**Heated inline gas purifier for gas chromatographs**

**Who needs it**
- Laboratories that run chromatographs on bottled helium or argon.
- Traces of oxygen, water, carbon oxides, hydrogen, methane and nitrogen raise the baseline and age the columns.
- The unit sits between regulator and flow controller.

**Goals**
- Up to 10 ppm of impurities in, less than 10 ppb out.
- 0.3 L/min normally, 1 L/min at most, with no more than 0.3 bar lost at that flow.
- One year of continuous use at normal flow. The spent unit comes back to us.
- Volume: 500 a year.

**Gas side**
- 10 bar working pressure. No yielding at 20 bar while hot.
- Helium leakage 1e-9 mbar L/s at most.
- No rubber, plastic or grease in the gas.
- Both connections on the underside, twin-ferrule compression for 1/8 inch (3.175 mm) tube.
- Each bears a 150 N push from the pipework and 6 N m from a spanner.

**Installation**
- Indoors, up to 35 C, hung on two 5 mm wall screws.
- At most 115 mm wide, 130 mm off the wall and 420 mm tall, without the cord. At most 3 kg.
- Outer surface no hotter than 50 C in a 20 C room.

**Electrical**
- 230 V, earthed CEE 7/7 plug, which may go in either way round.
- Built to IEC 61010-1: no single fault may make it unsafe. Earth path 0.1 ohm at most.
- The fuse is changed from outside. Other electrical parts are changed on the wall, without opening the gas path.

**Maker**
- A small instrument firm with machining, sheet-metal, welding and electronics benches, and regular suppliers of castings, mouldings, extrusions, ceramics, springs, coatings and catalogue parts.

## Design

## What the gas and the pipes ask for

A year at 0.3 L/min and 10 ppm brings 0.3 × 525,600 × 1e-5 = 1.6 L of impurities, or 0.07 mol. Nitrogen and methane are the hard ones, since ordinary adsorbents barely hold them at room temperature.

Heating 1 L/min takes little: 0.0145 W/K × 400 K = 6 W. Nearly all the heater's power ends up in the shell, so the heat problem is the shell.

The pipework's 150 N must not reach thin gas tubes. The outlet tube steps 28 mm sideways. With both ends guided it would see 150 × 14 / 2.8 mm³ = 750 MPa.

## Choosing the way through

| Question | Chosen | Rejected, and why |
|---|---|---|
| How to clean | Hot zirconium alloy pellets (a getter), which bind all the impurities named | Cold adsorbent: passes nitrogen and methane |
| Gas path | Tube in tube, both connections at the cold end | Straight through: one connection at the hot upper end |
| Heater | Cartridge in a dry central well | Band round the vessel: heats the insulation first, and lies buried in it |
| Shell | Finned extrusion, 108 mm over the fins | Plain 94 mm tube: 0.089 m², about 59 C with argon |
| Port loads | Carrier screwed to the housing | Ports held by their tubes: 750 MPa |

## Two beds at two temperatures

The hot bed is 50 mm long and holds 177 g. It should average 370 to 390 C, an estimate to be tested. Hydrogen is held better cooler, so a second bed of 103 g, 26 mm long, follows at about 150 C.

Gas enters off-centre in the base, runs back through the 1.5 mm gap between a 45 × 1 and a 40 × 1 tube, turns at the hot cap, and returns through the beds. It picks up heat from the outgoing gas on the way.

A steatite diverter, 30 mm long, separates the beds. With 115 K across it, it conducts about 9 W; solid stainless steel would conduct 61 W of the heater's 70. It also forces the gas along the cooled wall.

A screen and a spring keep the pellets packed. The spring is 8 mm shorter than free at 5.3 N/mm, so it presses with 42 N. A 0.5 micron filter holds back dust at the outlet; a 10 micron frit guards the inlet.

## A vessel that grows at one end only

The vessel is 156 mm long and grows about 0.6 mm. An aluminium angle fixes its cold end and leads heat into the housing. The rest slides in a 45.3 mm hole in the support, so growth doesn't load the gas tubes.

At 10 bar the outer tube's weakest wall, 0.9 mm at the bored ends, carries 43.2 / (2 × 0.9) = 24 MPa. The 6 mm cap is worse. Taken as hinged at its rim, with the hole doubling the stress, it sees 2 × 1.24 × 21.55² / 6² = 32 MPa, and the push on the well adds about 10. At 20 bar that makes 84 MPa, against about 110 MPa yield for hot 316L.

## Keeping the shell touchable

Fibre 12.5 mm thick surrounds the hot part, with 20 mm at the heater's end, all shut in a welded can so that hardly any dust reaches the air. The cool bed lies outside the can. Air rises through perforated end plates and round the can.

Thirty-two fins, 7 mm high and 1.4 mm thick, give about 0.217 m². Of a plain tube's 11.5 W/m²K, about 6 goes to the air, from all of that surface. The other 5.5 is radiation, which leaves only from the outline over the fins, 0.10 m². Together they carry 6 × 0.217 + 5.5 × 0.10 = 1.85 W/K. An estimated loss of 40 W with argon gives 22 K of rise, and 58 W with helium gives 31 K, 1 K too much. Fins 3 mm high would give 0.140 m² and 43 K with helium. Air moves less freely between deep fins, so their depth is to be tested, and the hottest spot lies above the average. The loss with helium must therefore fall well below 30 × 1.85 = 55 W: microporous insulation, which conducts less than half as much, must replace the fibre in the can.

## Ports and wall

The carrier's slot holds both port hexagons against the spanner. A push on the outlet puts 83 N on each of two arms, 10 × 6 mm: 83 × 28.6 / 60 = 40 MPa.

A 304 strip takes the upper wall screw on a tail above the housing. The lower screw's head bears inside the housing's 5 mm flat. Six newton metres over the 7 mm sideways to the lowest strip screws would pull on the wall screw with up to about 860 N. An aluminium foot between the strip's lower end and the wall, 80 mm wide, 40 mm tall and 3 mm thick, cuts this to 6 / 0.04 = 150 N. Its ends reach 27.5 mm past the strip and see 6 × 150 × 27.5 / (40 × 3²) = 69 MPa.

## One protector in each pole

The heater takes 70 / 230 = 0.30 A, so the fuse is T 0.5 A. The plug can go in either way round, so the fuse lies in one pole and a one-shot 120 C cut-out in the other. The board switches both heater leads separately. The housing and the vessel are both earthed.

## What each piece is made of

| Pieces | Material | Process and what it asks |
|---|---|---|
| Housing | 6063-T6 | Extruded, sawn, milled, anodised; open screw channels, slim round-tipped fins |
| End plates | 5052-H32 | Turret punched; webs near the sheet's thickness |
| Port carrier | 6061-T6 | Laser, then milled; round-ended slot |
| Base, cap, well | 316L | Turned; spigots that locate, thin lips and stubs to weld |
| Vessel tubes | 316L | Stock tube, sawn, ends bored for 0.1 mm play |
| Gas tubes | 316L | Bent at one 10 mm radius |
| Screen | 316L | Laser |
| Diverter | Steatite | Pressed and fired; one section |
| Support, heat shield | 5052-H32 | Laser and bend; inside radius of one thickness |
| Can | 6063-T6 | Stock tube, sawn |
| Anchor | 6061-T6 | Stock angle, sawn and drilled |
| Mounting strip | 304 | Laser and bend |
| Sleeve, pads | Ceramic fibre | Sawn from formed tube; cut from board |
| Board | FR4 | Two layers, machine placed |
| Port discs | 5052-H32 | Laser |
| Wall foot | 5052-H32 | Laser, then countersunk |
| Labels | Polyester film | Die-cut; rounded corners |

Fittings, pellets, filters, spring, heater, cut-out, fuse holder, cord and fasteners are bought.

## Closing it up

1. Weld the can round its fibre and fit the cut-out.
2. Weld the filter and all tubes to the base, and the ports to the gas tubes. Load cool bed, diverter, well, hot bed, screen and spring, then weld the cap.
3. Clamp the ports in carrier and front plate. Leak-test, activate hot under vacuum, fill with argon and plug.
4. Fit anchor and earth wire, slide the can on, then slide the whole core into the housing and screw it down.
5. Fit the heater from the rear, the fuse holder from above, the board from the rear and the earth stud from below. Connect the cord and close the rear plate. Add strip, wall foot and labels.

## Verdict on the brief

| Target | Verdict |
|---|---|
| Under 10 ppb out | To be tested |
| 0.3 bar at 1 L/min | To be tested; estimate 0.2 bar without the inlet valve |
| One year's life | To be tested; 0.07 mol of impurity meets nearly 4 mol of metal |
| No yielding at 20 bar, hot | To be tested: 84 MPa in the cap's middle is below yield, but the thin tube also bends beside its end welds; that stress must be worked out first, and the tube's ends thickened if it passes yield |
| Leakage | To be tested on every unit |
| No rubber, plastic or grease in the gas | Met as drawn: only steel, nickel alloy, steatite and pellets touch it; the inlet valve must keep to this |
| Connections below, for 1/8 inch tube | Met, 28 mm apart |
| 150 N, 6 N m | The carrier's arms hold, at 40 MPa against about 275 MPa yield; its 2.5 mm floor at the ports, the gas tubes' share as it bends, and the wall fixing, are to be tested. A push from below, less the weight, leaves 150 − 27 = 123 N to the upper wall screw's clamping alone: the grip must be worked out, or the keyholes need a latch |
| Two 5 mm wall screws | Met, 312 mm apart, in 5.5 mm slots, for heads under 10 mm |
| Room up to 35 C | To be tested: the shell would average about 57 C with argon and 66 C with helium; board, cut-out and cord are to be measured there |
| Size | Met as drawn: 108 wide, 116 off the wall, 369 tall with shipping plugs; to be checked with the inlet valve |
| 3 kg | Not shown: about 2.8 kg as drawn, with cord; the inlet valve, second earth stud and cover have 0.2 kg left, and the whole is to be weighed |
| 50 C surface | Argon to be tested: about 42 C on average, but the hottest spot lies above that. **Missed with helium: about 51 C on average** |
| IEC 61010-1, earth path | **Missed until the inlet valve is in**; the rest is to be tested |
| Service on the wall | Met for the fuse (outside) and for heater, board, cut-out, fuse holder and cord (rear). **Missed for the earth stud and the vessel's earth wire**, which need the unit off the wall: the stud must move to the flat facing the room, and a shorter wire must join the vessel to a second stud there, under a screwed cover by its cold end, where the rating label must make room. The inlet valve's coil must also come off on the wall, with the gas path left shut |
| 500 a year | Not shown: about two each working day; the hours for welding, activation and leak tests are to be worked out |

The blue mains core is rated for 90 C and passes near the heat shield, so its temperature must be measured in a 35 C room. The upper end plate is solid over the mains terminals but vented round them, so the unit must not hang under drips, and the rating label must say so. Air on hot pellets can start a fire: the user must purge before heating, and a spent unit must cool under inert gas and be plugged. The board must therefore work a spring-closed, all-metal inlet valve: it purges the bed cold before heating, and shuts if the bed overheats. Its speed is to be tested, and it costs weight and pressure.

Still missing from the model below:

- Release waits for the inlet valve and the can's microporous insulation.
- It also waits for the earth studs, the vessel's shorter wire and its cover, and the rating label's new place.

design.py (build123d, millimetres) builds the pieces and their assembly, and ends with product, the parts list, where each made piece names the folder of its shop programs. Its other words: bodies: what moves as one, the first standing still; joins: how the copies of a body hold; joints: a tree, each at 0 in the pose drawn; after: joints that move first; stops: copies that meet at the end of a range; springs: their two ends; cables: drawn only; order: each copy with the way it comes from, and how far; show: about six seconds of the product at work; stands: false if it is held, hung or bolted down; mounted: what a wall, door or bench holds; comes_out: pulls right out; along: threaded on before the wire is fixed; beside: lies by the product; in_place: wound, tied or threaded where it sits; yearly: how many are made in a year; spec: the ratings, loads, sizes and flows of such a product; harnesses: wires and cables with their ends, holds and runs, cut to length. Part 1 of 2:

FILE: design.py
from math import cos, hypot, radians, sin, tan

from build123d import *


UP = (Align.CENTER, Align.CENTER, Align.MIN)
DOWN = (Align.CENTER, Align.CENTER, Align.MAX)
M3_CLEAR, M4_CLEAR, M3_CORE, M4_CORE = 3.4, 4.5, 2.5, 3.3

# Housing
LENGTH, BORE_D, ROOT_D, FIN_D = 300, 88.5, 94, 108
FINS, FIN_PITCH, FIN_W = 16, 8, 1.4  # fins a side, degrees apart, thickness
FLAT_W, FLAT_OUT = 25.4, 48
FLAT_IN = 43  # seats the brackets and the fuse holder's nut
SCREW_R, SCREW_DEPTH = 43, 11  # the threads' depth
RIB_D, CHANNEL_GAP = 8, 70  # screw channels, open over so many degrees
RECESS_D, RECESS, REAR_RECESS = 90, 1.1, 1.9  # shallower than the plates, so that the screws clamp them
FUSE_Y = 284
FUSE_HOLE, FUSE_FLATS = 12.2, 11.2  # the flats keep the holder from turning
EARTH_Y, M3_SINK, M4_SINK = 292, 6.8, 9  # under the strip

# End plates, port discs, labels, mounting strip
PLATE_D, PLATE_T = 89.6, 1.2
REAR_T = 2  # bears a pull on the cord
VENT_D, VENT_PITCH = 2.8, 4.76
VENT_WEB = 0.85  # of the thickness; vents that would leave a thinner web are left out
PORT_X = (0, -28)  # inlet, outlet
PORT_HOLE, PORT_LAND, REAR_LAND = 8.3, 9, 31.5  # no vent so near a port, nor over the mains terminals
CORD_D, CORD_HOLE, CORD_FLATS = 6.8, 12, 10.8
DISC_D, DISC_T = 25.4, 0.5
LABEL_L, LABEL_W, LABEL_T, LABEL_Y = 68, 24, 0.2, 36
FUSE_LABEL_L, FUSE_LABEL_HOLE = 30, 17.5
STRIP_W, STRIP_T = 25, 1.2
STRIP_PAIRS = ((7, 5), (9.5, 30), (9.5, LENGTH - 5))  # x and y of its screws
KEYHOLE_L, HANG_D, HANG_HEAD = 8, 5.5, 10  # it hangs, ports down, on two 5 mm wall screws at once
KEYHOLE_Y, HANG_Y = 15, LENGTH + 27  # the lower screw's head bears inside the housing, the upper one clamps the tail
TAIL, JOGGLE_Y, JOGGLE_ANGLE = 45, LENGTH + 2, 15
BUTTON_H = 1.65
WALL_FOOT_W, WALL_FOOT_L, WALL_FOOT_T = 80, 40, 3  # between strip and wall
AXIS_Z = FLAT_OUT + STRIP_T + WALL_FOOT_T
JOGGLE_L = WALL_FOOT_T / tan(radians(JOGGLE_ANGLE))
STRIP_SCREWS = [(side * x, y) for x, y in STRIP_PAIRS for side in (-1, 1)]
WALL_FOOT_SCREWS = STRIP_SCREWS[:4]  # the lower two pairs hold foot and strip together
PLATE_SCREWS = [(SCREW_R * cos(radians(a)), SCREW_R * sin(radians(a))) for a in (0, 120, 240)]

# Ports: twin-ferrule compression for 1/8 inch tube, thread 5/16-20; heights from the plate's inner face
TUBE_D, TUBE_WALL, GAS_BORE = 3.175, 0.7, 2.3
PORT_THREAD, PORT_PITCH, PORT_AF, NUT_AF = 7.94, 1.27, 12.7, 11.1
PORT_TAIL, TUBE_STOP, PORT_NOSE, CONE_D, CONE_L = 14, 5.6, 12.4, 4.9, 2.3
NUT_Z, NUT_L, NUT_DEPTH, JAM_H = 6.4, 11.9, 9.4, 3
FERRULE_Z = 14.2
SOCKET_D, SOCKET_L, STUB_D, STUB_L = 3.3, 3, 5, 5  # weld sockets in thin stubs

# Port carrier
CARRIER_D, CARRIER_SEAT, CARRIER_T, CARRIER_FLOOR, ARM_W, HUB_W = 88, 88.6, 6, 2.5, 10, 25
PORT_SPAN, PORT_MID = PORT_X[0] - PORT_X[1], sum(PORT_X) / 2
HEX_SLOT_L, HEX_SLOT_W = PORT_SPAN + 8, PORT_AF + 0.2

# Vessel; heights from the base's front face
BASE_Y, BASE_T, SPIGOT_L = 60, 8, 2
OUTER_D, OUTER_WALL, OUTER_L = 45, 1, 144  # both tubes are cold drawn, to 0.1
INNER_D, INNER_WALL, INNER_Z, INNER_L = 40, 1, 17, 121
SEAT_CUT, SEAT_L = 0.2, 4.5  # the tubes' ends are bored so much wider, for the spigots
NECK_D, NECK_TOP, BASE_H, INLET_R = 28, 15, 21, 17
FILTER_D, FILTER_T, PLENUM_D, PLENUM_H = 25, 2, 20, 1.5
FILTER_SEAT, BED_D = FILTER_D + 0.2, INNER_D - 2 * INNER_WALL
FRIT_T = 1.6  # on the floor of the inlet's socket
OUTER_SPIGOT, INNER_SPIGOT = (bore + SEAT_CUT - 0.1 for bore in (OUTER_D - 2 * OUTER_WALL, BED_D))
COOL_L, HOT_L, BED_PLAY = 26, 50, 0.3
DIVERTER_D, DIVERTER_L, DIVERTER_RIB, DIVERTER_PLAY = 35.5, 30, 3, 0.35
SCREEN_T, SCREEN_HOLE, SCREEN_PLAY, SCREEN_BORE = 1, 1.5, 0.4, 14.3
SCREEN_RINGS = ((10.6, 20), (13.4, 26), (16.2, 32))  # radius, holes
SPRING_D, SPRING_WIRE = 20, 2
BEND_R, BEND_ANGLE = 10, 60
TUBE_Y = RECESS + PORT_TAIL - SOCKET_L
TUBE_L = BASE_Y - STUB_L + SOCKET_L - TUBE_Y
INLET_STEP, OUTLET_STEP = INLET_R - PORT_X[0], -PORT_X[1]
DIVERTER_Z = BASE_H + COOL_L
HOT_Z = DIVERTER_Z + DIVERTER_L
SCREEN_Z = HOT_Z + HOT_L
ANCHOR_SCREWS, BOND_AT, THREAD_L = [(-4.5, -10), (4.5, -10)], (0, 10), 8  # blind, in the solid under the neck

# Hot cap and heater well; heights from the cap's rear face
CAP_T, CAP_LEAD, LIP_D, LIP_H = 4, 1, 14, 3
WELL_D, WELL_L, WELL_TIP, WELL_FLOOR, WELL_NECK, WELL_MOUTH, MOUTH_L = 14, 74, 4, 6, 12, 10, 4
CAP_Z, CAP_UNDER, CAP_BORE = BASE_T + OUTER_L + CAP_T, -CAP_T - SPIGOT_L, WELL_NECK + 0.1
WELL_END = [(0, -WELL_L), (WELL_D - 2 * WELL_TIP, -WELL_L), (WELL_D, WELL_TIP - WELL_L)]  # a cone, so that pellets run in under it
SPRING_L = CAP_Z + CAP_UNDER - SCREEN_Z - SCREEN_T
LUG_T, LUG_L, LUG_D = 0.8, 12, 3.4

# Anchor, and the welded can that shuts the fibre in: support, tube and heat shield
ANCHOR_H, ANCHOR_L, ANCHOR_T = 40, 25, 5
CAN_D, CAN_WALL, CAN_Y = 75, 1, 116
SLEEVE_D, SLEEVE_BORE, SLEEVE_L = 71, OUTER_D + 1, 105  # as formed, the sleeve strays by 1
PAD_D, PAD_T, PAD_HOLE = 72.5, 10, 8.5
CAN_L = SLEEVE_L + 2 * PAD_T
SHIELD_Y = CAN_Y + CAN_L
BRACKET_T, FOOT_W, FOOT_L, FOOT_HOLES = 1.5, 20, 26, (11, 20)
FOOT_STUD_X, FOOT_STUD_H = 5.5, sum(FOOT_HOLES) / 2  # a flush stud in each foot takes a clip for the bonding wire
SUPPORT_HOLE, SHIELD_HOLE, CLINCH_HOLE = OUTER_D + 0.3, 10, 4.2  # the vessel lies in the first, and slides as it grows
ANCHOR_FEET = [BASE_Y - h for h in FOOT_HOLES]
FOOT_SCREWS = [CAN_Y - h for h in FOOT_HOLES] + [SHIELD_Y + h for h in FOOT_HOLES]

# Wiring bay; heights from the shield's rear face
HEATER_D, HEATER_L, FLANGE_T, LEAD_X, LEAD_L, WIRE_D = 8, 100, 1, 1.6, 4, 2
HEATER_END = BASE_Y + CAP_Z - WELL_L + WELL_FLOOR + 2 + HEATER_L - SHIELD_Y - BRACKET_T  # its tip keeps 2 off the well's floor
SENSOR_X, SENSOR_Y, SENSOR_D = 0.8, -2.4, 1.2  # the thermocouple's two leads
EAR_PITCH, TAB_X, TAB_TOP, EAR_T = 24, 6, 22, 0.8
CUTOUT_R, CUTOUT_ANGLE = 28, 30  # beside the fuse holder, so that its receptacles push on straight from the rear
CUTOUT_SEAT = Rot(0, 0, CUTOUT_ANGLE) * Pos(0, CUTOUT_R)
EARS = [(-EAR_PITCH / 2, 0), (EAR_PITCH / 2, 0)]
STUDS = EARS + [tuple((CUTOUT_SEAT * Pos(*p)).position)[:2] for p in EARS]  # heater, cut-out
CLIP_BORE, CLIP_T, CLIP_W, CLIP_REACH = 3, 1, 6.4, 8  # reach: from its screw to the wires
CLIP_H = CLIP_BORE / 2 + CLIP_T
LEAD_CLIP_R, LEAD_ANGLES, POST_L = 22, (-32, -143), 16  # the heater's leads go up, the thermocouple's down
CLIP_SEATS = [Rot(0, 0, a) * Pos(0, LEAD_CLIP_R) * Rot(0, 0, turn) * Pos(-CLIP_REACH, 0) for a, turn in zip(LEAD_ANGLES, (0, 180))]
POSTS = [tuple(seat.position)[:2] for seat in CLIP_SEATS]
BOARD_W, BOARD_H, BOARD_Y, BOARD_R, BOARD_T = 66, 46, -4, 4, 1.6  # it passes between fuse holder and earth stud
BOARD_HOLE, BOARD_SCREWS, STANDOFF_L = 3.2, [(-29, -2), (29, -2), (-18, -22)], 25
SHIELD_SEATS = [(p, 3) for p in STUDS] + [(p, CLINCH_HOLE) for p in BOARD_SCREWS + POSTS]
MAINS_POLES = [(2.5 + 7.5 * k, 13.5) for k in range(4)]  # blue, the heater's two leads, brown
SENSOR_POLES = [(21 + 3.5 * k, -22) for k in range(2)]  # minus, plus
M4_NUT_H, LOCK_T = 3.2, 0.5

# Fuse holder; heights from the upper flat
FUSE_CAP_D, FUSE_WASHER_T, FUSE_CAP_Z, FUSE_TOP = 14.5, 1, 4.5, 15.5
FUSE_Z, HOLDER_END, FUSE_STEM = -18, -21, 8
TAG_Y, TAG_W, TAG_L, TAG_EYE = 3, 4.8, 6, HOLDER_END - 4  # one tag behind the other, so that the rear one clears the board's parts

# Mains cord, 1.5 m: it is shipped in a coil, whose turns are taped to the plug
TURN_L, TURN_R, TIE_R, TIE_Z, TIE_RISE = 300, 50, 23.5, 19.5, 5
TIE_ANGLES = ((-95, 32), (-65, 10), (-35, -11))  # round the plug, and each turn's heading


def housing_section():
    span = FIN_PITCH * (FINS - 1)
    with BuildSketch() as section:
        Circle(ROOT_D / 2)
        Rectangle(FLAT_W, 2 * FLAT_OUT)
        for side in (0, 180):
            with PolarLocations(ROOT_D / 2, FINS, side - span / 2, span, endpoint=True):
                SlotOverall(FIN_D - ROOT_D, FIN_W)
        fillet(section.vertices().filter_by(lambda v: abs(v.Y) > FLAT_OUT - 0.1 or hypot(v.X, v.Y) < ROOT_D / 2 + 0.1), 0.4)
        with BuildSketch(mode=Mode.SUBTRACT) as bore:
            Circle(BORE_D / 2)
            Rectangle(BORE_D, 2 * FLAT_IN, mode=Mode.INTERSECT)
            with Locations(PLATE_SCREWS):
                Circle(RIB_D / 2, mode=Mode.SUBTRACT)
            fillet(bore.vertices().filter_by(lambda v: abs(v.Y) < FLAT_IN - 1 and v.X > -BORE_D / 3), 1.5)
        with PolarLocations(SCREW_R, 3):
            Circle(M4_CORE / 2, mode=Mode.SUBTRACT)
            mouth = RIB_D * tan(radians(CHANNEL_GAP / 2))
            Polygon((0, 0), (-RIB_D, mouth), (-RIB_D, -mouth), align=None, mode=Mode.SUBTRACT)
    return section.sketch


def keyhole():
    with BuildSketch() as hole:
        Circle(HANG_HEAD / 2)
        with Locations((0, KEYHOLE_L / 2)):
            SlotCenterToCenter(KEYHOLE_L, HANG_D, 90)
    return hole.sketch


def double_d(diameter, flats, corner=0):
    with BuildSketch() as hole:
        Circle(diameter / 2)
        Rectangle(diameter, flats, mode=Mode.INTERSECT)
        if corner:
            fillet(hole.vertices().filter_by(lambda v: abs(v.Y) > 1), corner)
    return hole.sketch


def fuse_hole():
    return double_d(FUSE_HOLE, FUSE_FLATS, 3)


def make_housing():
    with BuildPart() as housing:
        with BuildSketch(Plane.XZ):
            add(housing_section())
        extrude(amount=-LENGTH)
        with BuildSketch(Plane.XZ):
            Circle(CARRIER_SEAT / 2)
        extrude(amount=-RECESS - CARRIER_T, mode=Mode.SUBTRACT)  # the port carrier's seat
        for end, inward, recess, seat in ((Plane.XZ, -1, RECESS, RECESS + CARRIER_T), (Plane.XZ.offset(-LENGTH), 1, REAR_RECESS, REAR_RECESS)):
            for places, d, depth in (([(0, 0)], RECESS_D, recess), (PLATE_SCREWS, M4_CLEAR, seat), (PLATE_SCREWS, 4, seat + SCREW_DEPTH)):
                with BuildSketch(end), Locations(places):
                    Circle(d / 2)
                extrude(amount=inward * depth, mode=Mode.SUBTRACT)
        with BuildSketch(Plane.XY.offset(FLAT_OUT)), Locations((0, FUSE_Y)):
            add(fuse_hole())
        extrude(amount=-10, mode=Mode.SUBTRACT)
        with Locations([Location((x, y, -FLAT_OUT), (180, 0, 0)) for x, y in STRIP_SCREWS]):
            Hole(1.5, 10)  # M3
        for places, hole, sink in ((ANCHOR_FEET + FOOT_SCREWS, M3_CLEAR, M3_SINK), ([EARTH_Y], M4_CLEAR, M4_SINK)):
            with Locations([Location((0, y, -FLAT_OUT), (180, 0, 0)) for y in places]):
                CounterSinkHole(hole / 2, sink / 2, 10, 90)
        with BuildSketch(Plane.XY.offset(-FLAT_OUT)), Locations((0, KEYHOLE_Y)):
            add(keyhole())
        extrude(amount=10, mode=Mode.SUBTRACT)
    return housing.part


def vents(lands, land, thickness):
    """Staggered perforations; they run out through the rim, and spare the screws and the lands."""
    reach, web = range(-12, 13), VENT_WEB * thickness
    grid = [(i * VENT_PITCH * sin(radians(60)), (j + (i + 1) % 2 / 2) * VENT_PITCH) for i in reach for j in reach]
    return [(x, y) for x, y in grid
            if ((rim := PLATE_D / 2 - hypot(x, y)) > VENT_D / 2 + web or abs(rim) < VENT_D / 2 - web / 3)
            and all(hypot(x - u, y - v) > (M4_CLEAR + VENT_D) / 2 + web for u, v in PLATE_SCREWS)
            and all(hypot(x - u, y) > land for u in lands)]


def screw_notches():
    with BuildSketch() as notches, PolarLocations(SCREW_R + M4_CLEAR / 2, 3):
        SlotCenterToCenter(M4_CLEAR, M4_CLEAR)
    return notches.sketch


def plate_face(lands, land, thickness):
    with BuildSketch() as face:
        Circle(PLATE_D / 2)
        with Locations(vents(lands, land, thickness)):
            Circle(VENT_D / 2, mode=Mode.SUBTRACT)
        add(screw_notches(), mode=Mode.SUBTRACT)
    return face.sketch


def make_front_plate():
    with BuildPart() as plate:
        with BuildSketch():
            add(plate_face(PORT_X, PORT_LAND, PLATE_T))
            with Locations([(x, 0) for x in PORT_X]):
                Circle(PORT_HOLE / 2, mode=Mode.SUBTRACT)
        extrude(amount=PLATE_T)
    return plate.part


def make_rear_plate():
    with BuildPart() as plate:
        with BuildSketch():
            add(plate_face([0], REAR_LAND, REAR_T))
            add(double_d(CORD_HOLE, CORD_FLATS), mode=Mode.SUBTRACT)
        extrude(amount=REAR_T)
    return plate.part


def carrier_outline():
    with BuildSketch() as outline:
        with PolarLocations(CARRIER_D / 4, 3):
            Rectangle(CARRIER_D / 2, ARM_W)
        with Locations((PORT_MID, 0)):
            SlotCenterToCenter(PORT_SPAN, HUB_W)
        Circle(CARRIER_D / 2, mode=Mode.INTERSECT)
        add(screw_notches(), mode=Mode.SUBTRACT)
    return outline.sketch


def make_port_carrier():
    """Takes the pipework's forces to the front screws; its slot holds the ports' hexagons against the spanner."""
    with BuildPart() as carrier:
        extrude(carrier_outline(), -CARRIER_T)
        with BuildSketch(Plane.XY.offset(-CARRIER_T)), Locations((PORT_MID, 0)):
            SlotCenterToCenter(HEX_SLOT_L, HEX_SLOT_W)
        extrude(amount=CARRIER_T - CARRIER_FLOOR, mode=Mode.SUBTRACT)
        with Locations([(x, 0) for x in PORT_X]):
            Hole(PORT_HOLE / 2, CARRIER_T)
    return carrier.part


def ring(outer, inner, height):
    with BuildPart() as part:
        with BuildSketch():
            Circle(outer / 2)
            Circle(inner / 2, mode=Mode.SUBTRACT)
        extrude(amount=height)
    return part.part


def turned(*profile):
    """A round piece from its half section: (diameter, height) corners."""
    with BuildPart() as part:
        with BuildSketch(Plane.XZ):
            Polygon([(d / 2, z) for d, z in profile], align=None)
        revolve(axis=Axis.Z)
    return part.part


def hexagon(flats, height, bore):
    """A nut with chamfered corners."""
    with BuildPart() as nut:
        with BuildSketch():
            RegularPolygon(flats / 2, 6, major_radius=False, rotation=30)
        extrude(amount=height)
        wide, rise = 1.2 * flats, 0.06 * flats
        add(turned((bore, 0), (flats - 0.1, 0), (wide, rise), (wide, height - rise), (flats - 0.1, height), (bore, height)), mode=Mode.INTERSECT)
    return nut.part


def make_port_disc():
    return ring(DISC_D, PORT_HOLE, DISC_T)


def make_label():
    with BuildPart() as label:
        with BuildSketch():
            RectangleRounded(LABEL_W, LABEL_L, 1)
        extrude(amount=LABEL_T)
    return label.part


def make_fuse_label():
    with BuildPart() as label:
        with BuildSketch():
            RectangleRounded(LABEL_W, FUSE_LABEL_L, 1)
            Circle(FUSE_LABEL_HOLE / 2, mode=Mode.SUBTRACT)
        extrude(amount=LABEL_T)
    return label.part


def strip_outline(stretch=0):
    with BuildSketch() as outline:
        RectangleRounded(STRIP_W, LENGTH + TAIL + stretch, 1, align=(Align.CENTER, Align.MIN))
        with Locations(STRIP_SCREWS):
            Circle(M3_CLEAR / 2, mode=Mode.SUBTRACT)
        with Locations((0, KEYHOLE_Y), (0, HANG_Y + stretch)):
            add(keyhole(), mode=Mode.SUBTRACT)
    return outline.sketch


def make_mounting_strip():
    """The tail is joggled down to the wall, on which the foot stands."""
    high, low = STRIP_T / 2, STRIP_T / 2 - WALL_FOOT_T
    with BuildPart() as strip:
        with BuildSketch(Plane.YZ):
            with BuildLine():
                FilletPolyline((0, high), (JOGGLE_Y, high), (JOGGLE_Y + JOGGLE_L, low), (LENGTH + TAIL, low), radius=1.5 * STRIP_T)
            trace(line_width=STRIP_T)
        extrude(amount=STRIP_W, both=True)
        extrude(strip_outline(), 2 * WALL_FOOT_T, both=True, mode=Mode.INTERSECT)
    return strip.part


def make_wall_foot():
    """Its ends bear on the wall, so that a spanner on the ports can't lever out the wall screw."""
    with BuildPart() as foot:
        with BuildSketch():
            RectangleRounded(WALL_FOOT_W, WALL_FOOT_L, 2, align=(Align.CENTER, Align.MIN))
            with Locations((0, KEYHOLE_Y)):
                add(keyhole(), mode=Mode.SUBTRACT)
        extrude(amount=WALL_FOOT_T)
        with Locations([Location((x, y, 0), (180, 0, 0)) for x, y in WALL_FOOT_SCREWS]):
            CounterSinkHole(M3_CLEAR / 2, M3_SINK / 2, 10, 90)
    return foot.part


def make_base():
    seat = BASE_H - FILTER_T
    with BuildPart() as base:
        add(turned((0, 0), (OUTER_D, 0), (OUTER_D, BASE_T), (OUTER_SPIGOT, BASE_T), (OUTER_SPIGOT, BASE_T + SPIGOT_L),
                   (NECK_D, BASE_T + SPIGOT_L), (NECK_D, NECK_TOP), (INNER_D, NECK_TOP), (INNER_D, INNER_Z),
                   (INNER_SPIGOT, INNER_Z), (INNER_SPIGOT, BASE_H), (FILTER_SEAT, BASE_H), (FILTER_SEAT, seat),
                   (PLENUM_D, seat), (PLENUM_D, seat - PLENUM_H), (0, seat - PLENUM_H)))
        for x, socket, reach in ((0, SOCKET_L, BASE_H), (-INLET_R, SOCKET_L + FRIT_T, NECK_TOP - 1)):  # outlet from under the filter, inlet into the neck's groove
            with Locations(Location((x, 0, -STUB_L), (180, 0, 0))):
                Cylinder(STUB_D / 2, STUB_L, align=DOWN)
                CounterBoreHole(GAS_BORE / 2, SOCKET_D / 2, socket, STUB_L + reach)
        with Locations([Location((*p, 0), (180, 0, 0)) for p in (*ANCHOR_SCREWS, BOND_AT)]):
            CounterBoreHole(M4_CORE / 2, 2, THREAD_L, THREAD_L + 2)  # M4
    return base.part


def vessel_tube(diameter, wall, length):
    bore, seat = diameter - 2 * wall, diameter - 2 * wall + SEAT_CUT
    return turned((seat, 0), (diameter, 0), (diameter, length), (seat, length), (seat, length - SEAT_L), (bore, length - SEAT_L), (bore, SEAT_L), (seat, SEAT_L))


def make_outer_tube():
    return vessel_tube(OUTER_D, OUTER_WALL, OUTER_L)


def make_inner_tube():
    return vessel_tube(INNER_D, INNER_WALL, INNER_L)


def make_hot_cap():
    """Its lip and the well's mouth are equally thin, for an edge weld; the chamfer leads it into the support."""
    return turned((CAP_BORE, CAP_UNDER), (OUTER_SPIGOT, CAP_UNDER), (OUTER_SPIGOT, -CAP_T), (OUTER_D, -CAP_T), (OUTER_D, -CAP_LEAD),
                  (OUTER_D - 2 * CAP_LEAD, 0), (LIP_D, 0), (LIP_D, LIP_H), (CAP_BORE, LIP_H))


def make_heater_well():
    with BuildPart() as well:
        add(turned(*WELL_END, (WELL_D, CAP_UNDER), (WELL_NECK, CAP_UNDER), (WELL_NECK, LIP_H), (0, LIP_H)))
        with Locations((0, 0, LIP_H)):
            CounterBoreHole(HEATER_D / 2, WELL_MOUTH / 2, MOUTH_L, LIP_H + WELL_L - WELL_FLOOR)  # 8 H7
    return well.part


def make_screen():
    with BuildPart() as screen:
        with BuildSketch():
            Circle(BED_D / 2 - SCREEN_PLAY)
            Circle(SCREEN_BORE / 2, mode=Mode.SUBTRACT)
            for radius, count in SCREEN_RINGS:
                with PolarLocations(radius, count):
                    Circle(SCREEN_HOLE / 2, mode=Mode.SUBTRACT)
        extrude(amount=SCREEN_T)
    return screen.part


def make_diverter():
    with BuildPart() as diverter:
        with BuildSketch():
            Circle(DIVERTER_D / 2)
            with PolarLocations(BED_D / 2 - DIVERTER_PLAY - DIVERTER_RIB, 3, 90):
                Circle(DIVERTER_RIB)
        extrude(amount=DIVERTER_L)
        chamfer(diverter.edges().filter_by(Plane.XY), 0.5)
    return diverter.part


def connecting_tube(step):
    """An S that steps sideways between its port and the base."""
    lead = (TUBE_L - step / tan(radians(BEND_ANGLE))) / 2
    with BuildPart() as tube:
        with BuildLine():
            FilletPolyline((0, 0), (0, lead), (step, TUBE_L - lead), (step, TUBE_L), radius=BEND_R)
        with BuildSketch(Plane.XZ):
            Circle(TUBE_D / 2)
            Circle(TUBE_D / 2 - TUBE_WALL, mode=Mode.SUBTRACT)
        sweep()
    return tube.part


def make_inlet_tube():
    return connecting_tube(INLET_STEP)


def make_outlet_tube():
    return connecting_tube(OUTLET_STEP)


def make_sleeve():
    return ring(SLEEVE_D, SLEEVE_BORE, SLEEVE_L)


def make_end_pad():
    return ring(PAD_D, PAD_HOLE, PAD_T)


def make_insulation_can():
    return ring(CAN_D, CAN_D - 2 * CAN_WALL, CAN_L)


def make_base_anchor():
    """Fixes the vessel's cold end, and leads its heat into the housing, which keeps the second bed near 150 C."""
    with BuildPart() as anchor:
        with BuildSketch(Plane.YZ), Locations((-FLAT_IN, 0)):
            Rectangle(ANCHOR_H, ANCHOR_T, align=Align.MIN)
            Rectangle(ANCHOR_T, ANCHOR_L, align=Align.MIN)
        extrude(amount=FOOT_W / 2, both=True)
        with Locations([Location((0, -FLAT_IN, h), (90, 0, 0)) for h in FOOT_HOLES]):
            Hole(1.5, ANCHOR_T)  # M3
        with Locations(ANCHOR_SCREWS):
            Hole(M4_CLEAR / 2, ANCHOR_T)
    return anchor.part


def bracket(holes, stud_x):
    """A disc on a bent foot, which two M3 screws in clinch nuts draw onto the housing's lower flat."""
    with BuildPart() as part:
        with BuildSketch(Plane.YZ) as side:
            with Locations((-FLAT_IN, 0)):
                Rectangle(FLAT_IN, BRACKET_T, align=Align.MIN)
                Rectangle(BRACKET_T, FOOT_L, align=Align.MIN)
            fillet(side.vertices().sort_by_distance((BRACKET_T - FLAT_IN, BRACKET_T))[0], BRACKET_T)
            fillet(side.vertices().sort_by_distance((-FLAT_IN, 0))[0], 2 * BRACKET_T)
        extrude(amount=FOOT_W / 2, both=True)
        Cylinder(CAN_D / 2, BRACKET_T, align=UP)
        with Locations([Location((0, -FLAT_IN, h), (90, 0, 0)) for h in FOOT_HOLES]):
            Hole(CLINCH_HOLE / 2, BRACKET_T)
        with Locations(Location((stud_x, -FLAT_IN, FOOT_STUD_H), (90, 0, 0))):
            Hole(1.5, BRACKET_T)
        for place, d in holes:
            with Locations(place):
                Hole(d / 2, BRACKET_T)
    return part.part


def make_vessel_support():
    return bracket([((0, 0), SUPPORT_HOLE)], FOOT_STUD_X)


def make_heat_shield():
    return bracket([((0, 0), SHIELD_HOLE), *SHIELD_SEATS], -FOOT_STUD_X)


def board_outline():
    with BuildSketch() as outline, Locations((0, BOARD_Y)):
        RectangleRounded(BOARD_W, BOARD_H, BOARD_R)
    return outline.sketch


def make_control_board():
    """Reads the heater's thermocouple, and switches both of its leads."""
    with BuildPart() as board:
        with BuildSketch():
            add(board_outline())
            with Locations(BOARD_SCREWS):
                Circle(BOARD_HOLE / 2, mode=Mode.SUBTRACT)
        extrude(amount=BOARD_T)
    return board.part


# Bought parts

def make_port_body():
    socket = TUBE_D + 0.05
    with BuildPart() as body:
        add(turned((SOCKET_D, -PORT_TAIL), (STUB_D, -PORT_TAIL), (STUB_D, -CARRIER_FLOOR), (PORT_THREAD, -CARRIER_FLOOR),
                   (PORT_THREAD, PORT_NOSE), (CONE_D, PORT_NOSE), (socket, PORT_NOSE - CONE_L), (socket, TUBE_STOP), (GAS_BORE, TUBE_STOP),
                   (GAS_BORE, SOCKET_L - PORT_TAIL), (SOCKET_D, SOCKET_L - PORT_TAIL)))
        with Locations(Location((0, 0, -CARRIER_FLOOR), (180, 0, 30))):
            add(hexagon(PORT_AF, 4.5, GAS_BORE))
    return body.part


def make_port_nut():
    with BuildPart() as nut:
        add(hexagon(NUT_AF, NUT_DEPTH, PORT_THREAD))
        with Locations((0, 0, NUT_DEPTH)):
            add(ring(10.3, TUBE_D + 0.1, NUT_L - NUT_DEPTH))
        chamfer(nut.faces().sort_by(Axis.Z)[-1].outer_wire().edges(), 0.5)
    return nut.part


def make_front_ferrule():
    tip = PORT_NOSE - CONE_L
    return turned((TUBE_D, tip), (TUBE_D + 0.05, tip), (CONE_D, PORT_NOSE), (5.8, FERRULE_Z - 0.5), (5.8, FERRULE_Z), (TUBE_D, FERRULE_Z))


def make_shipping_plug():
    neck = NUT_Z + NUT_L + 0.3
    with BuildPart() as plug:
        add(turned((0, TUBE_STOP), (TUBE_D, TUBE_STOP), (TUBE_D, neck), (9.8, neck), (10.4, neck + 0.3), (10.4, neck + 2.4),
                   (9.8, neck + 2.7), (5, neck + 2.7), (5, neck + 6.5), (0, neck + 6.5)))
        fillet(plug.edges().sort_by(Axis.Z)[-1], 1.8)
    return plug.part


def porous_disc(diameter, thickness):  # the gas passes through its pores
    return turned((0, 0), (diameter, 0), (diameter, thickness), (0, thickness))


def getter_bed(length, well=False):  # loose pellets that fill the bore, with the gas between them
    with BuildPart() as bed:
        Cylinder(BED_D / 2 - BED_PLAY, length, align=UP)
        if well:
            with Locations((0, 0, CAP_Z - HOT_Z)):
                add(turned(*WELL_END, (WELL_D, 0), (0, 0)), mode=Mode.SUBTRACT)
    return bed.part


def ears(hole, thickness):
    with BuildPart() as plate:
        with BuildSketch():
            SlotCenterToCenter(EAR_PITCH, 7)
            Circle(8.1)
            with Locations(EARS):
                Circle(hole / 2, mode=Mode.SUBTRACT)
        extrude(amount=thickness)
    return plate.part


def make_heater():
    """Its unheated half passes through the pads; the flange shuts the shield's hole, and floats on its studs until they are tight."""
    with BuildPart() as heater:
        with Locations((0, 0, HEATER_END)):
            Cylinder(HEATER_D / 2 - 0.015, HEATER_L, align=DOWN)
            chamfer(heater.edges().sort_by(Axis.Z)[0], 0.8)
            for places, d in (([(-LEAD_X, 0), (LEAD_X, 0)], WIRE_D), ([(-SENSOR_X, SENSOR_Y), (SENSOR_X, SENSOR_Y)], SENSOR_D)):
                with Locations(places):
                    Cylinder(d / 2, LEAD_L, align=UP)
        add(ears(4, FLANGE_T))
    return heater.part


def make_switch_cap():  # half-inch disc switch: sensing cap with its two ears
    with BuildPart() as cap:
        add(ears(M3_CLEAR, EAR_T))
        Cylinder(8.1, 4.5, align=UP)
    return cap.part


def make_switch_body():
    return turned((0, 4.5), (15, 4.5), (15, 13), (0, 13))


def make_switch_tabs():
    with BuildPart() as tabs:
        with Locations((-TAB_X, 0, 13), (TAB_X, 0, 13)):
            Box(0.8, 6.3, TAB_TOP - 13, align=UP)
    return tabs.part


def make_lug():
    with BuildPart() as lug:
        with BuildSketch():
            Circle(4)
            Rectangle(LUG_L, 2, align=(Align.MIN, Align.CENTER))
            Circle(2.15, mode=Mode.SUBTRACT)
        extrude(amount=LUG_T)
        with BuildSketch(Plane.YZ.offset(LUG_L)), Locations((0, LUG_D / 2)):
            Circle(LUG_D / 2)
            Circle(WIRE_D / 2, mode=Mode.SUBTRACT)
        extrude(amount=-5)
    return lug.part


def make_wire_clip():  # P-clip, as screwed shut
    with BuildPart() as clip:
        with BuildSketch(Plane.XZ):
            Rectangle(CLIP_REACH, 2 * CLIP_T, align=Align.MIN)
            with Locations((CLIP_REACH, CLIP_H)):
                Circle(CLIP_H)
                Circle(CLIP_BORE / 2, mode=Mode.SUBTRACT)
        extrude(amount=CLIP_W / 2, both=True)
        Cylinder(CLIP_W / 2, 2 * CLIP_T, align=UP)
        Hole(M3_CLEAR / 2)
    return clip.part


def make_fuse_holder():
    with BuildPart() as holder:
        add(turned((0, HOLDER_END), (10, HOLDER_END), (10, -10), (12, -10), (12, FUSE_WASHER_T), (FUSE_CAP_D, FUSE_WASHER_T),
                   (FUSE_CAP_D, FUSE_CAP_Z), (FUSE_STEM, FUSE_CAP_Z), (FUSE_STEM, -2), (5.6, -2), (5.6, FUSE_Z), (0, FUSE_Z)))
        with GridLocations(0, FUSE_FLATS - 0.2 + 2, 1, 2):
            Box(12, 2, 10, align=DOWN, mode=Mode.SUBTRACT)  # two flats on the thread
    return holder.part


def make_fuse_tags():
    with BuildPart() as tags:
        with Locations((0, -TAG_Y, HOLDER_END), (0, TAG_Y, HOLDER_END)):
            Box(TAG_W, 0.5, TAG_L, align=DOWN)
    return tags.part


def make_fuse_cap():
    with BuildPart() as cap:
        add(turned((5.2, -1), (FUSE_STEM, -1), (FUSE_STEM, FUSE_CAP_Z), (FUSE_CAP_D - 0.6, FUSE_CAP_Z), (FUSE_CAP_D, FUSE_CAP_Z + 0.3),
                   (FUSE_CAP_D, FUSE_TOP), (0, FUSE_TOP), (0, FUSE_Z + 20), (5.2, FUSE_Z + 20)))
        fillet(cap.edges().sort_by(Axis.Z)[-1], 1)
    return cap.part


def make_fuse():  # 5 x 20
    return turned((0, 0), (5.2, 0), (5.2, 5), (4.6, 5), (4.6, 15), (5.2, 15), (5.2, 20), (0, 20))


def make_cord_bush():
    with BuildPart() as bush:
        add(turned((CORD_D, -9.6), (10.2, -9.6), (13, -REAR_T - 0.1), (CORD_HOLE - 0.2, -REAR_T - 0.1), (CORD_HOLE - 0.2, 0), (CORD_D, 0)))
        Box(20, CORD_FLATS - 0.2, 20, mode=Mode.INTERSECT)
        add(ring(15, CORD_D, 6.4))
    return bush.part


def make_mains_plug():  # CEE 7/7
    with BuildPart() as plug:
        add(turned((0, 0), (36.8, 0), (36.8, 17.5), (39.5, 17.5), (39.5, 21.5), (19, 38), (13, 38), (10, 62), (0, 62)))
        with Locations((0, 25.2, 0), (0, -25.2, 0)):
            Box(9, 20, 17.5, align=UP, mode=Mode.SUBTRACT)
    return plug.part


def make_plug_contacts():
    with BuildPart() as contacts:
        with GridLocations(19, 0, 2, 1):
            Cylinder(2.4, 19, align=DOWN)
        fillet(contacts.edges().group_by(Axis.Z)[0], 1.7)
        with GridLocations(0, 31.2, 1, 2):
            Box(5, 0.8, 17.5, align=UP)
    return contacts.part


def pan_screw(d, length, head, height):
    with BuildPart() as screw:
        add(turned((0, -length), (d, -length), (d, 0), (head, 0), (head, height), (0, height)))
        fillet(screw.edges().sort_by(Axis.Z)[-1], 0.6 * height)
        with BuildSketch(Plane.XY.offset(height)):
            Rectangle(1.1 * d, d / 4)
            Rectangle(d / 4, 1.1 * d)
        extrude(amount=-0.6 * height, mode=Mode.SUBTRACT)
    return screw.part


def socket_screw(key, *profile):
    with BuildPart() as screw:
        add(turned(*profile))
        with BuildSketch(Plane.XY.offset(profile[-1][1])):
            RegularPolygon(key / 2, 6, major_radius=False)
        extrude(amount=-0.55 * key, mode=Mode.SUBTRACT)
    return screw.part


def sunk_screw(d, length, key):
    return socket_screw(key, (0, -length), (d, -length), (d, -0.62 * d), (2.24 * d, 0), (0, 0))


def under(y):
    """On the lower flat, z outward."""
    return Location((0, y, AXIS_Z - FLAT_OUT), (180, 0, 0))


def front(y, x=0):
    """On the axis, z toward the ports."""
    return Location((x, y, AXIS_Z), (90, 0, 0))


def rear(y):
    """On the axis, z toward the cord."""
    return front(y) * Rot(0, 180, 0)

PORTS = [front(RECESS, x) for x in PORT_X]
SPARES = [Pos(60, y) for y in (150, 200)]  # a loose nut and two ferrules for each of the user's tubes
NUTS = [port * Pos(0, 0, NUT_Z) * Rot(0, 0, turn) for port, turn in zip(PORTS, (0, -20))] + SPARES
FRONT_FERRULES = PORTS + [p * Location((0, 15, FERRULE_Z), (180, 0, 0)) for p in SPARES]
BACK_FERRULES = [p * Pos(0, 0, FERRULE_Z) for p in PORTS] + [p * Pos(0, 25) for p in SPARES]
VESSEL = rear(BASE_Y)
CAP = VESSEL * Pos(0, 0, CAP_Z)
ANCHOR_HEADS = [front(BASE_Y - ANCHOR_T) * Pos(*p) for p in ANCHOR_SCREWS]
BAY = rear(SHIELD_Y + BRACKET_T)
CUTOUT, BOARD = BAY * CUTOUT_SEAT, BAY * Pos(0, 0, STANDOFF_L - BRACKET_T)
TABS = CUTOUT * Rot(0, 0, -CUTOUT_ANGLE)  # the switch is turned in its bracket until both tabs clear the board's edge
FOOT_STUDS = [Pos(FOOT_STUD_X, y, AXIS_Z - FLAT_IN + BRACKET_T) for y in (CAN_Y - FOOT_STUD_H, SHIELD_Y + FOOT_STUD_H)]
STUD_SEATS = [BAY * Pos(*p) for p in STUDS] + FOOT_STUDS
STUD_GRIPS = [FLANGE_T] * 2 + [EAR_T] * 2 + [2 * CLIP_T] * 2
CLIPS = FOOT_STUDS + [BAY * Pos(0, 0, POST_L - BRACKET_T) * seat for seat in CLIP_SEATS]
STUD = Pos(0, EARTH_Y, AXIS_Z - FLAT_IN)
EARTH_NUTS = [STUD * Pos(0, 0, LOCK_T + n * (M4_NUT_H + LUG_T + LOCK_T)) for n in range(3)]  # the first fixes the stud, each other one lug
LUGS = [nut * Pos(0, 0, M4_NUT_H) * Rot(0, 0, turn) for nut, turn in zip(EARTH_NUTS, (-135, 0))] + [front(BASE_Y) * Pos(*BOND_AT)]
HOLDER = Pos(0, FUSE_Y, AXIS_Z + FLAT_OUT)
BUSH = rear(LENGTH - REAR_RECESS + REAR_T)
REAR_HEADS = [BUSH * Pos(-x, y) for x, y in PLATE_SCREWS]
PLUG = Location((-20, 405, 19.75), (-90, 0, 0))
TIES = {f"turn {n}": Pos((PLUG * Rot(0, 0, a) * Pos(TIE_R, 0, TIE_Z)).position) * Rot(0, 0, turn) * Rot(TIE_RISE, 0, 0)
        for n, (a, turn) in enumerate(TIE_ANGLES, 1)}

if __name__ == "__main__":
    m4 = {length: pan_screw(4, length, 8, 3.1) for length in (12, 16)}
    m4_cap = {length: socket_screw(3, (0, -length), (4, -length), (4, 0), (7, 0), (7, 4), (0, 4)) for length in (8, 12)}
    m3_screw, lock_washer = pan_screw(3, 6, 5.6, 2.4), ring(8, 4.3, LOCK_T)
    button_screw = socket_screw(2, (0, -6), (3, -6), (3, 0), (5.7, 0), (5.7, 0.4), (4.6, 1.2), (2.8, BUTTON_H), (0, BUTTON_H))
    clinch_nut = turned((3, -0.9), (CLINCH_HOLE, -0.9), (CLINCH_HOLE, 0), (6.3, 0), (6.3, 1.5), (3, 1.5))
    assembly = Compound(children=[
        Pos(0, 0, AXIS_Z) * make_housing(),  # Housing-1
        front(RECESS) * make_front_plate(),  # Front plate-1
        front(RECESS) * make_port_carrier(),  # Port carrier-1
        front(LENGTH - REAR_RECESS + REAR_T) * make_rear_plate(),  # Rear plate-1
        *[front(RECESS - PLATE_T) * Pos(*p) * m4[16] for p in PLATE_SCREWS],  # Plate screw
        *[p * Pos(0, 0, LOCK_T) * m4[12] for p in REAR_HEADS],  # Rear plate screw
        Pos(0, LABEL_Y, AXIS_Z + FLAT_OUT) * make_label(),  # Rating label-1
        HOLDER * make_fuse_label(),  # Fuse label-1
        Pos(0, 0, WALL_FOOT_T) * make_mounting_strip(),  # Mounting strip-1
        *[Location((x, y, WALL_FOOT_T), (180, 0, 0)) * button_screw for x, y in STRIP_SCREWS[4:]],  # Strip screw
        make_wall_foot(),  # Wall foot-1
        *[Location((x, y, 0), (180, 0, 0)) * sunk_screw(3, 8, 2) for x, y in WALL_FOOT_SCREWS],  # Wall foot screw
        *[p * make_port_body() for p in PORTS],  # Port body
        *[p * Pos(0, 0, PLATE_T) * make_port_disc() for p in PORTS],  # Port disc
        *[p * Pos(0, 0, PLATE_T + DISC_T) * hexagon(PORT_AF, JAM_H, PORT_THREAD) for p in PORTS],  # Jam nut
        *[p * make_port_nut() for p in NUTS],  # Port nut
        *[p * make_front_ferrule() for p in FRONT_FERRULES],  # Front ferrule
        *[p * ring(5.8, TUBE_D, NUT_Z + NUT_DEPTH - FERRULE_Z) for p in BACK_FERRULES],  # Back ferrule
        *[p * make_shipping_plug() for p in PORTS],  # Shipping plug
        Pos(PORT_X[0], TUBE_Y, AXIS_Z) * make_inlet_tube(),  # Inlet tube-1
        Pos(PORT_X[1], TUBE_Y, AXIS_Z) * make_outlet_tube(),  # Outlet tube-1
        VESSEL * make_base(),  # Base-1
        VESSEL * Pos(0, 0, BASE_H - FILTER_T) * porous_disc(FILTER_D, FILTER_T),  # Filter-1
        VESSEL * Pos(-INLET_R, 0, SOCKET_L - STUB_L) * porous_disc(TUBE_D, FRIT_T),  # Inlet frit-1
        VESSEL * Pos(0, 0, INNER_Z) * make_inner_tube(),  # Inner tube-1
        VESSEL * Pos(0, 0, BASE_T) * make_outer_tube(),  # Outer tube-1
        VESSEL * Pos(0, 0, BASE_H) * getter_bed(COOL_L),  # Cool getter-1
        VESSEL * Pos(0, 0, DIVERTER_Z) * make_diverter(),  # Diverter-1
        VESSEL * Pos(0, 0, HOT_Z) * getter_bed(HOT_L, well=True),  # Hot getter-1
        VESSEL * Pos(0, 0, SCREEN_Z) * make_screen(),  # Screen-1
        VESSEL * Pos(0, 0, SCREEN_Z + SCREEN_T) * ring(SPRING_D, SPRING_D - 2 * SPRING_WIRE, SPRING_L),  # Bed spring-1
        CAP * make_heater_well(),  # Heater well-1
        CAP * make_hot_cap(),  # Hot cap-1
        LUGS[2] * Pos(0, 0, LUG_T + LOCK_T) * m4_cap[8],  # Earth screw-1
        front(BASE_Y) * make_base_anchor(),  # Base anchor-1
        *[p * Pos(0, 0, LOCK_T) * m4_cap[12] for p in ANCHOR_HEADS],  # Anchor screw
        *[under(y) * sunk_screw(3, 10, 2) for y in ANCHOR_FEET],  # Anchor foot screw
        front(CAN_Y) * make_vessel_support(),  # Vessel support-1
        rear(CAN_Y) * make_insulation_can(),  # Insulation can-1
        rear(CAN_Y) * make_sleeve(),  # Insulation sleeve-1
        *[rear(CAN_Y + SLEEVE_L + n * PAD_T) * make_end_pad() for n in (0, 1)],  # Insulation pad
        rear(SHIELD_Y) * make_heat_shield(),  # Heat shield-1
        *[Pos(0, y, AXIS_Z - FLAT_IN + BRACKET_T) * clinch_nut for y in FOOT_SCREWS],  # Clinch nut
        *[under(y) * sunk_screw(3, 8, 2) for y in FOOT_SCREWS],  # Foot screw
        *[p * Pos(0, 0, -BRACKET_T) * Cylinder(1.5, 8, align=UP) for p in STUD_SEATS],  # Stud
        *[BAY * Pos(*p, -BRACKET_T) * ring(CLINCH_HOLE, 3, STANDOFF_L) for p in BOARD_SCREWS],  # Standoff
        *[BAY * Pos(*p, -BRACKET_T) * ring(CLINCH_HOLE, 3, POST_L) for p in POSTS],  # Clip post
        *[p * make_wire_clip() for p in CLIPS],  # Wire clip
        *[p * Pos(0, 0, 2 * CLIP_T) * m3_screw for p in CLIPS[2:]],  # Clip screw
        BAY * make_heater(),  # Heater-1
        CUTOUT * make_switch_cap(),  # Cut-out cap-1
        CUTOUT * make_switch_body(),  # Cut-out body-1
        TABS * make_switch_tabs(),  # Cut-out tabs-1
        *[p * Pos(0, 0, grip) * hexagon(5.5, 2.4, 3) for p, grip in zip(STUD_SEATS, STUD_GRIPS)],  # Nut
        BOARD * make_control_board(),  # Control board-1
        *[BOARD * Pos(*p, BOARD_T) * m3_screw for p in BOARD_SCREWS],  # Board screw
        under(EARTH_Y) * sunk_screw(4, 20, 2.5),  # Earth stud-1
        *[p * make_lug() for p in LUGS],  # Earth lug
        *[p * hexagon(7, M4_NUT_H, 4) for p in EARTH_NUTS],  # Earth nut
        *[p * lock_washer for p in (STUD, *[lug * Pos(0, 0, LUG_T) for lug in LUGS], *ANCHOR_HEADS, *REAR_HEADS)],  # Lock washer
        HOLDER * ring(17, 12.2, FUSE_WASHER_T),  # Holder washer-1
        HOLDER * make_fuse_holder(),  # Fuse holder-1
        HOLDER * make_fuse_tags(),  # Fuse holder tags-1
        HOLDER * Pos(0, 0, FLAT_IN - FLAT_OUT - 2.5) * ring(16, 12, 2.5),  # Holder nut-1
        HOLDER * Pos(0, 0, FUSE_Z) * make_fuse(),  # Fuse-1
        HOLDER * make_fuse_cap(),  # Fuse cap-1
        BUSH * make_cord_bush(),  # Cord bush-1
        PLUG * make_mains_plug(),  # Mains plug-1
        PLUG * make_plug_contacts(),  # Plug contacts-1
    ])


def made(folder, material, finish):
    return {"folder": folder, "material": material, "finish": finish}


def bought(name, material, finish, **more):
    return {"bought": name, "material": material, "finish": finish, **more}


def thread(male, d, pitch, low, high):
    return [{"male": male, "d": d, "pitch": pitch, "from": [0, 0, low], "to": [0, 0, high]}]


def at(place, x=0, y=0, z=0):
    return [round(v, 2) for v in (place * Pos(x, y, z)).position]


def heading(place, x=0, y=0, z=0):
    return [round(v, 3) for v in (place * Pos(x, y, z)).position - place.position]


def bay(*points):
    return [at(BAY, *p) for p in points]


def wire_end(copy, by, point, out, **more):
    return {"on": copy, "by": by, "at": point, "out": out, **more}


def lug_end(n, stud, **more):
    return wire_end(stud, "ring M4", at(LUGS[n - 1], LUG_L, 0, LUG_D / 2), heading(LUGS[n - 1], x=1), drawn=f"Earth lug-{n}", **more)


def board_end(ref, **more):
    """Screwed up once the board is fast."""
    return {"board": "Control board-1", "ref": ref, "after": "Board screw-3", **more}


def clip_hold(n, after):
    return {"by": f"Wire clip-{n}", "at": at(CLIPS[n - 1], CLIP_REACH, 0, CLIP_H), "along": heading(CLIPS[n - 1], y=1), "after": after}


def put(*copies, way, travel):
    return {"put": list(copies), "from": way, "travel": travel}


def numbered(name, *numbers):
    return [f"{name}-{n}" for n in numbers]


SS, BLUE = "stainless steel 316L", "#1850a4 anodised"
FRONT, REAR, ABOVE, BELOW, LEFT, RIGHT = [0, -1, 0], [0, 1, 0], [0, 0, 1], [0, 0, -1], [-1, 0, 0], [1, 0, 0]
CUTOUT_NAME = "one-shot ceramic bimetal disc thermal cut-out, 120 C, opens when hot, 250 V 10 A"  # on the shield, which runs at 65 to 85 C
HOLDER_NAME = "panel fuse holder 5 x 20, M12x1 with flats, screw cap, 250 V"
PLUG_NAME = "moulded earthed plug on a 3 x 0.75 mm2 mains cord for 90 C, CEE 7/7, 250 V"
GETTER_NAME = "Zr-V-Fe getter pellets 2.5 x 4, porous packed bed"
HEATER_AMPS, MAINS_AMPS = 0.3, 0.32
CORD_COIL = [415, [30, 390, 40], [50, 470, 25], [0, 525, 15], [-45, 480, 30],
             *[stop for name, tie in TIES.items() for stop in (name, TURN_L, at(tie, TURN_R, -TURN_R), at(tie, 2 * TURN_R), at(tie, TURN_R, TURN_R))]]
CORES = [("L_IN", "L", "brown", MAINS_AMPS, "fuse"), ("N_IN", "N", "blue", MAINS_AMPS, "cut-out"), ("PE", "PE", "green-yellow", 0, "stud")]
SHIELD_PINS = numbered("Stud", 1, 2, 3, 4) + numbered("Standoff", 1, 2, 3) + numbered("Clip post", 1, 2)
PORT_NAMES = ("inlet nut", "outlet nut")
LOOSE = [f"{p}-{n}" for p in ("Port nut", "Front ferrule", "Back ferrule") for n in (3, 4)]

product = {
    "name": "Heated inline getter gas purifier",
    "yearly": 500,
    "pieces": {
        "Housing": made("housing", "aluminium 6063-T6", BLUE),
        "Front plate": made("front_plate", "aluminium 5052-H32", BLUE),
        "Rear plate": made("rear_plate", "aluminium 5052-H32", BLUE),
        "Port carrier": made("port_carrier", "aluminium 6061-T6", "black anodised"),
        "Port disc": made("port_disc", "aluminium 5052-H32", "aluminium"),
        "Rating label": made("label", "polyester film", "white plastic"),
        "Fuse label": made("fuse_label", "polyester film", "white plastic"),
        "Mounting strip": made("mounting_strip", "stainless steel 304", "stainless steel"),
        "Wall foot": made("wall_foot", "aluminium 5052-H32", "aluminium"),
        "Base": made("base", SS, "stainless steel"),
        "Outer tube": made("outer_tube", SS, "stainless steel"),
        "Inner tube": made("inner_tube", SS, "stainless steel"),
        "Hot cap": made("hot_cap", SS, "stainless steel"),
        "Heater well": made("heater_well", SS, "stainless steel"),
        "Screen": made("screen", SS, "stainless steel"),
        "Inlet tube": made("inlet_tube", SS, "stainless steel"),
        "Outlet tube": made("outlet_tube", SS, "stainless steel"),
        "Diverter": made("diverter", "ceramic steatite", "white ceramic"),
        "Insulation sleeve": made("sleeve", "ceramic fibre board", "white felt"),
        "Insulation pad": made("end_pad", "ceramic fibre board", "white felt"),
        "Insulation can": made("insulation_can", "aluminium 6063-T6", "aluminium"),
        "Base anchor": made("base_anchor", "aluminium 6061-T6", "aluminium"),
        "Vessel support": made("vessel_support", "aluminium 5052-H32", "aluminium"),
        "Heat shield": made("heat_shield", "aluminium 5052-H32", "aluminium"),
        "Control board": made("control_board", "FR4", "green plastic"),
        "Port body": bought("bulkhead compression fitting 1/8 in, socket weld", SS, "stainless steel", threads=thread(True, PORT_THREAD, PORT_PITCH, -CARRIER_FLOOR, PORT_NOSE)),
        "Jam nut": bought("bulkhead jam nut 5/16-20", SS, "stainless steel", threads=thread(False, PORT_THREAD, PORT_PITCH, 0, JAM_H)),
        "Port nut": bought("compression nut 1/8 in, 5/16-20", SS, "stainless steel", threads=thread(False, PORT_THREAD, PORT_PITCH, 0, NUT_DEPTH)),
        "Front ferrule": bought("front ferrule 1/8 in", SS, "stainless steel"),
        "Back ferrule": bought("back ferrule 1/8 in", SS, "stainless steel"),
        "Shipping plug": bought("blanking plug 1/8 in", SS, "stainless steel"),
        "Filter": bought("porous sintered filter disc 25 x 2, 0.5 micron, solid rim", SS, "stainless steel", grams=5),
        "Inlet frit": bought("porous sintered filter disc 3.175 x 1.6, 10 micron", SS, "stainless steel", grams=0.1),
        "Bed spring": bought("compression spring, wire 2, outer 20, free length 30, 5 active coils, ends closed and ground", "nickel alloy 718", "stainless steel", grams=10),
        "Cool getter": bought(GETTER_NAME, "zirconium alloy", "titanium", grams=103),
        "Hot getter": bought(GETTER_NAME, "zirconium alloy", "titanium", grams=177),
        "Heater": bought("flanged cartridge heater 8 x 100, 230 V 70 W, 45 unheated, with insulated type K thermocouple", "stainless steel 304", "stainless steel", grams=27),
        "Cut-out cap": bought(CUTOUT_NAME, "stainless steel", "stainless steel", grams=2.3),
        "Cut-out body": bought(CUTOUT_NAME, "steatite ceramic", "white ceramic", grams=4.2),
        "Cut-out tabs": bought(CUTOUT_NAME, "nickel-plated steel", "nickel"),
        "Fuse holder": bought(HOLDER_NAME, "phenolic", "black plastic", grams=4, threads=thread(True, 12, 1, -10, FUSE_WASHER_T) + thread(False, FUSE_STEM, 1, -2, FUSE_CAP_Z)),
        "Fuse holder tags": bought(HOLDER_NAME, "tinned brass", "tin"),
        "Fuse cap": bought(HOLDER_NAME, "phenolic", "black plastic", grams=3, threads=thread(True, FUSE_STEM, 1, -1, FUSE_CAP_Z)),
        "Fuse": bought("ceramic fuse 5 x 20, T 0.5 A 250 V, breaks 1500 A", "ceramic", "nickel", grams=1),
        "Holder washer": bought("panel washer 12.2 x 17 x 1", "stainless steel", "stainless steel"),
        "Holder nut": bought("slotted ring or lock nut M12x1, knurled, 16 x 2.5", "brass", "nickel", threads=thread(False, 12, 1, 0, 2.5)),
        "Cord bush": bought("snap-in nylon strain relief for a 6.8 cord, in a 12 hole with flats", "pa6", "black plastic", grams=1.4),
        "Mains plug": bought(PLUG_NAME, "pvc", "black plastic", grams=133),
        "Plug contacts": bought(PLUG_NAME, "brass, nickel plated", "nickel", grams=7),
        "Earth lug": bought("bare nickel ring terminal M4, 0.5-1.5 mm2", "nickel", "nickel"),
        "Wire clip": bought("P-clip 3 mm, 6.4 wide, M3, PEEK for 250 C", "PEEK", "beige plastic", grams=0.2),
        "Plate screw": {"bought": "ISO7045 M4x16", "finish": "stainless steel"},
        "Rear plate screw": {"bought": "ISO7045 M4x12", "finish": "stainless steel"},
        "Anchor screw": {"bought": "ISO4762 M4x12", "finish": "stainless steel"},
        "Anchor foot screw": {"bought": "ISO10642 M3x10", "finish": "stainless steel"},
        "Earth screw": {"bought": "ISO4762 M4x8", "finish": "stainless steel"},
        "Board screw": {"bought": "ISO7045 M3x6", "finish": "stainless steel"},
        "Clip screw": {"bought": "ISO7045 M3x6", "finish": "stainless steel"},
        "Strip screw": {"bought": "ISO7380 M3x6", "finish": "stainless steel"},
        "Wall foot screw": {"bought": "ISO10642 M3x8", "finish": "stainless steel"},
        "Foot screw": {"bought": "ISO10642 M3x8", "finish": "stainless steel"},
        "Lock washer": bought("toothed lock washer DIN6798 M4", "stainless steel", "stainless steel"),
        "Clinch nut": {"bought": "CLINCH M3"},
        "Stud": {"bought": "STUD M3x8"},
        "Standoff": {"bought": "STANDOFF M3x25"},
        "Clip post": {"bought": "STANDOFF M3x16"},
        "Nut": {"bought": "ISO4032 M3"},
        "Earth stud": {"bought": "ISO10642 M4x20", "finish": "stainless steel"},
        "Earth nut": {"bought": "ISO4032 M4"},
    },
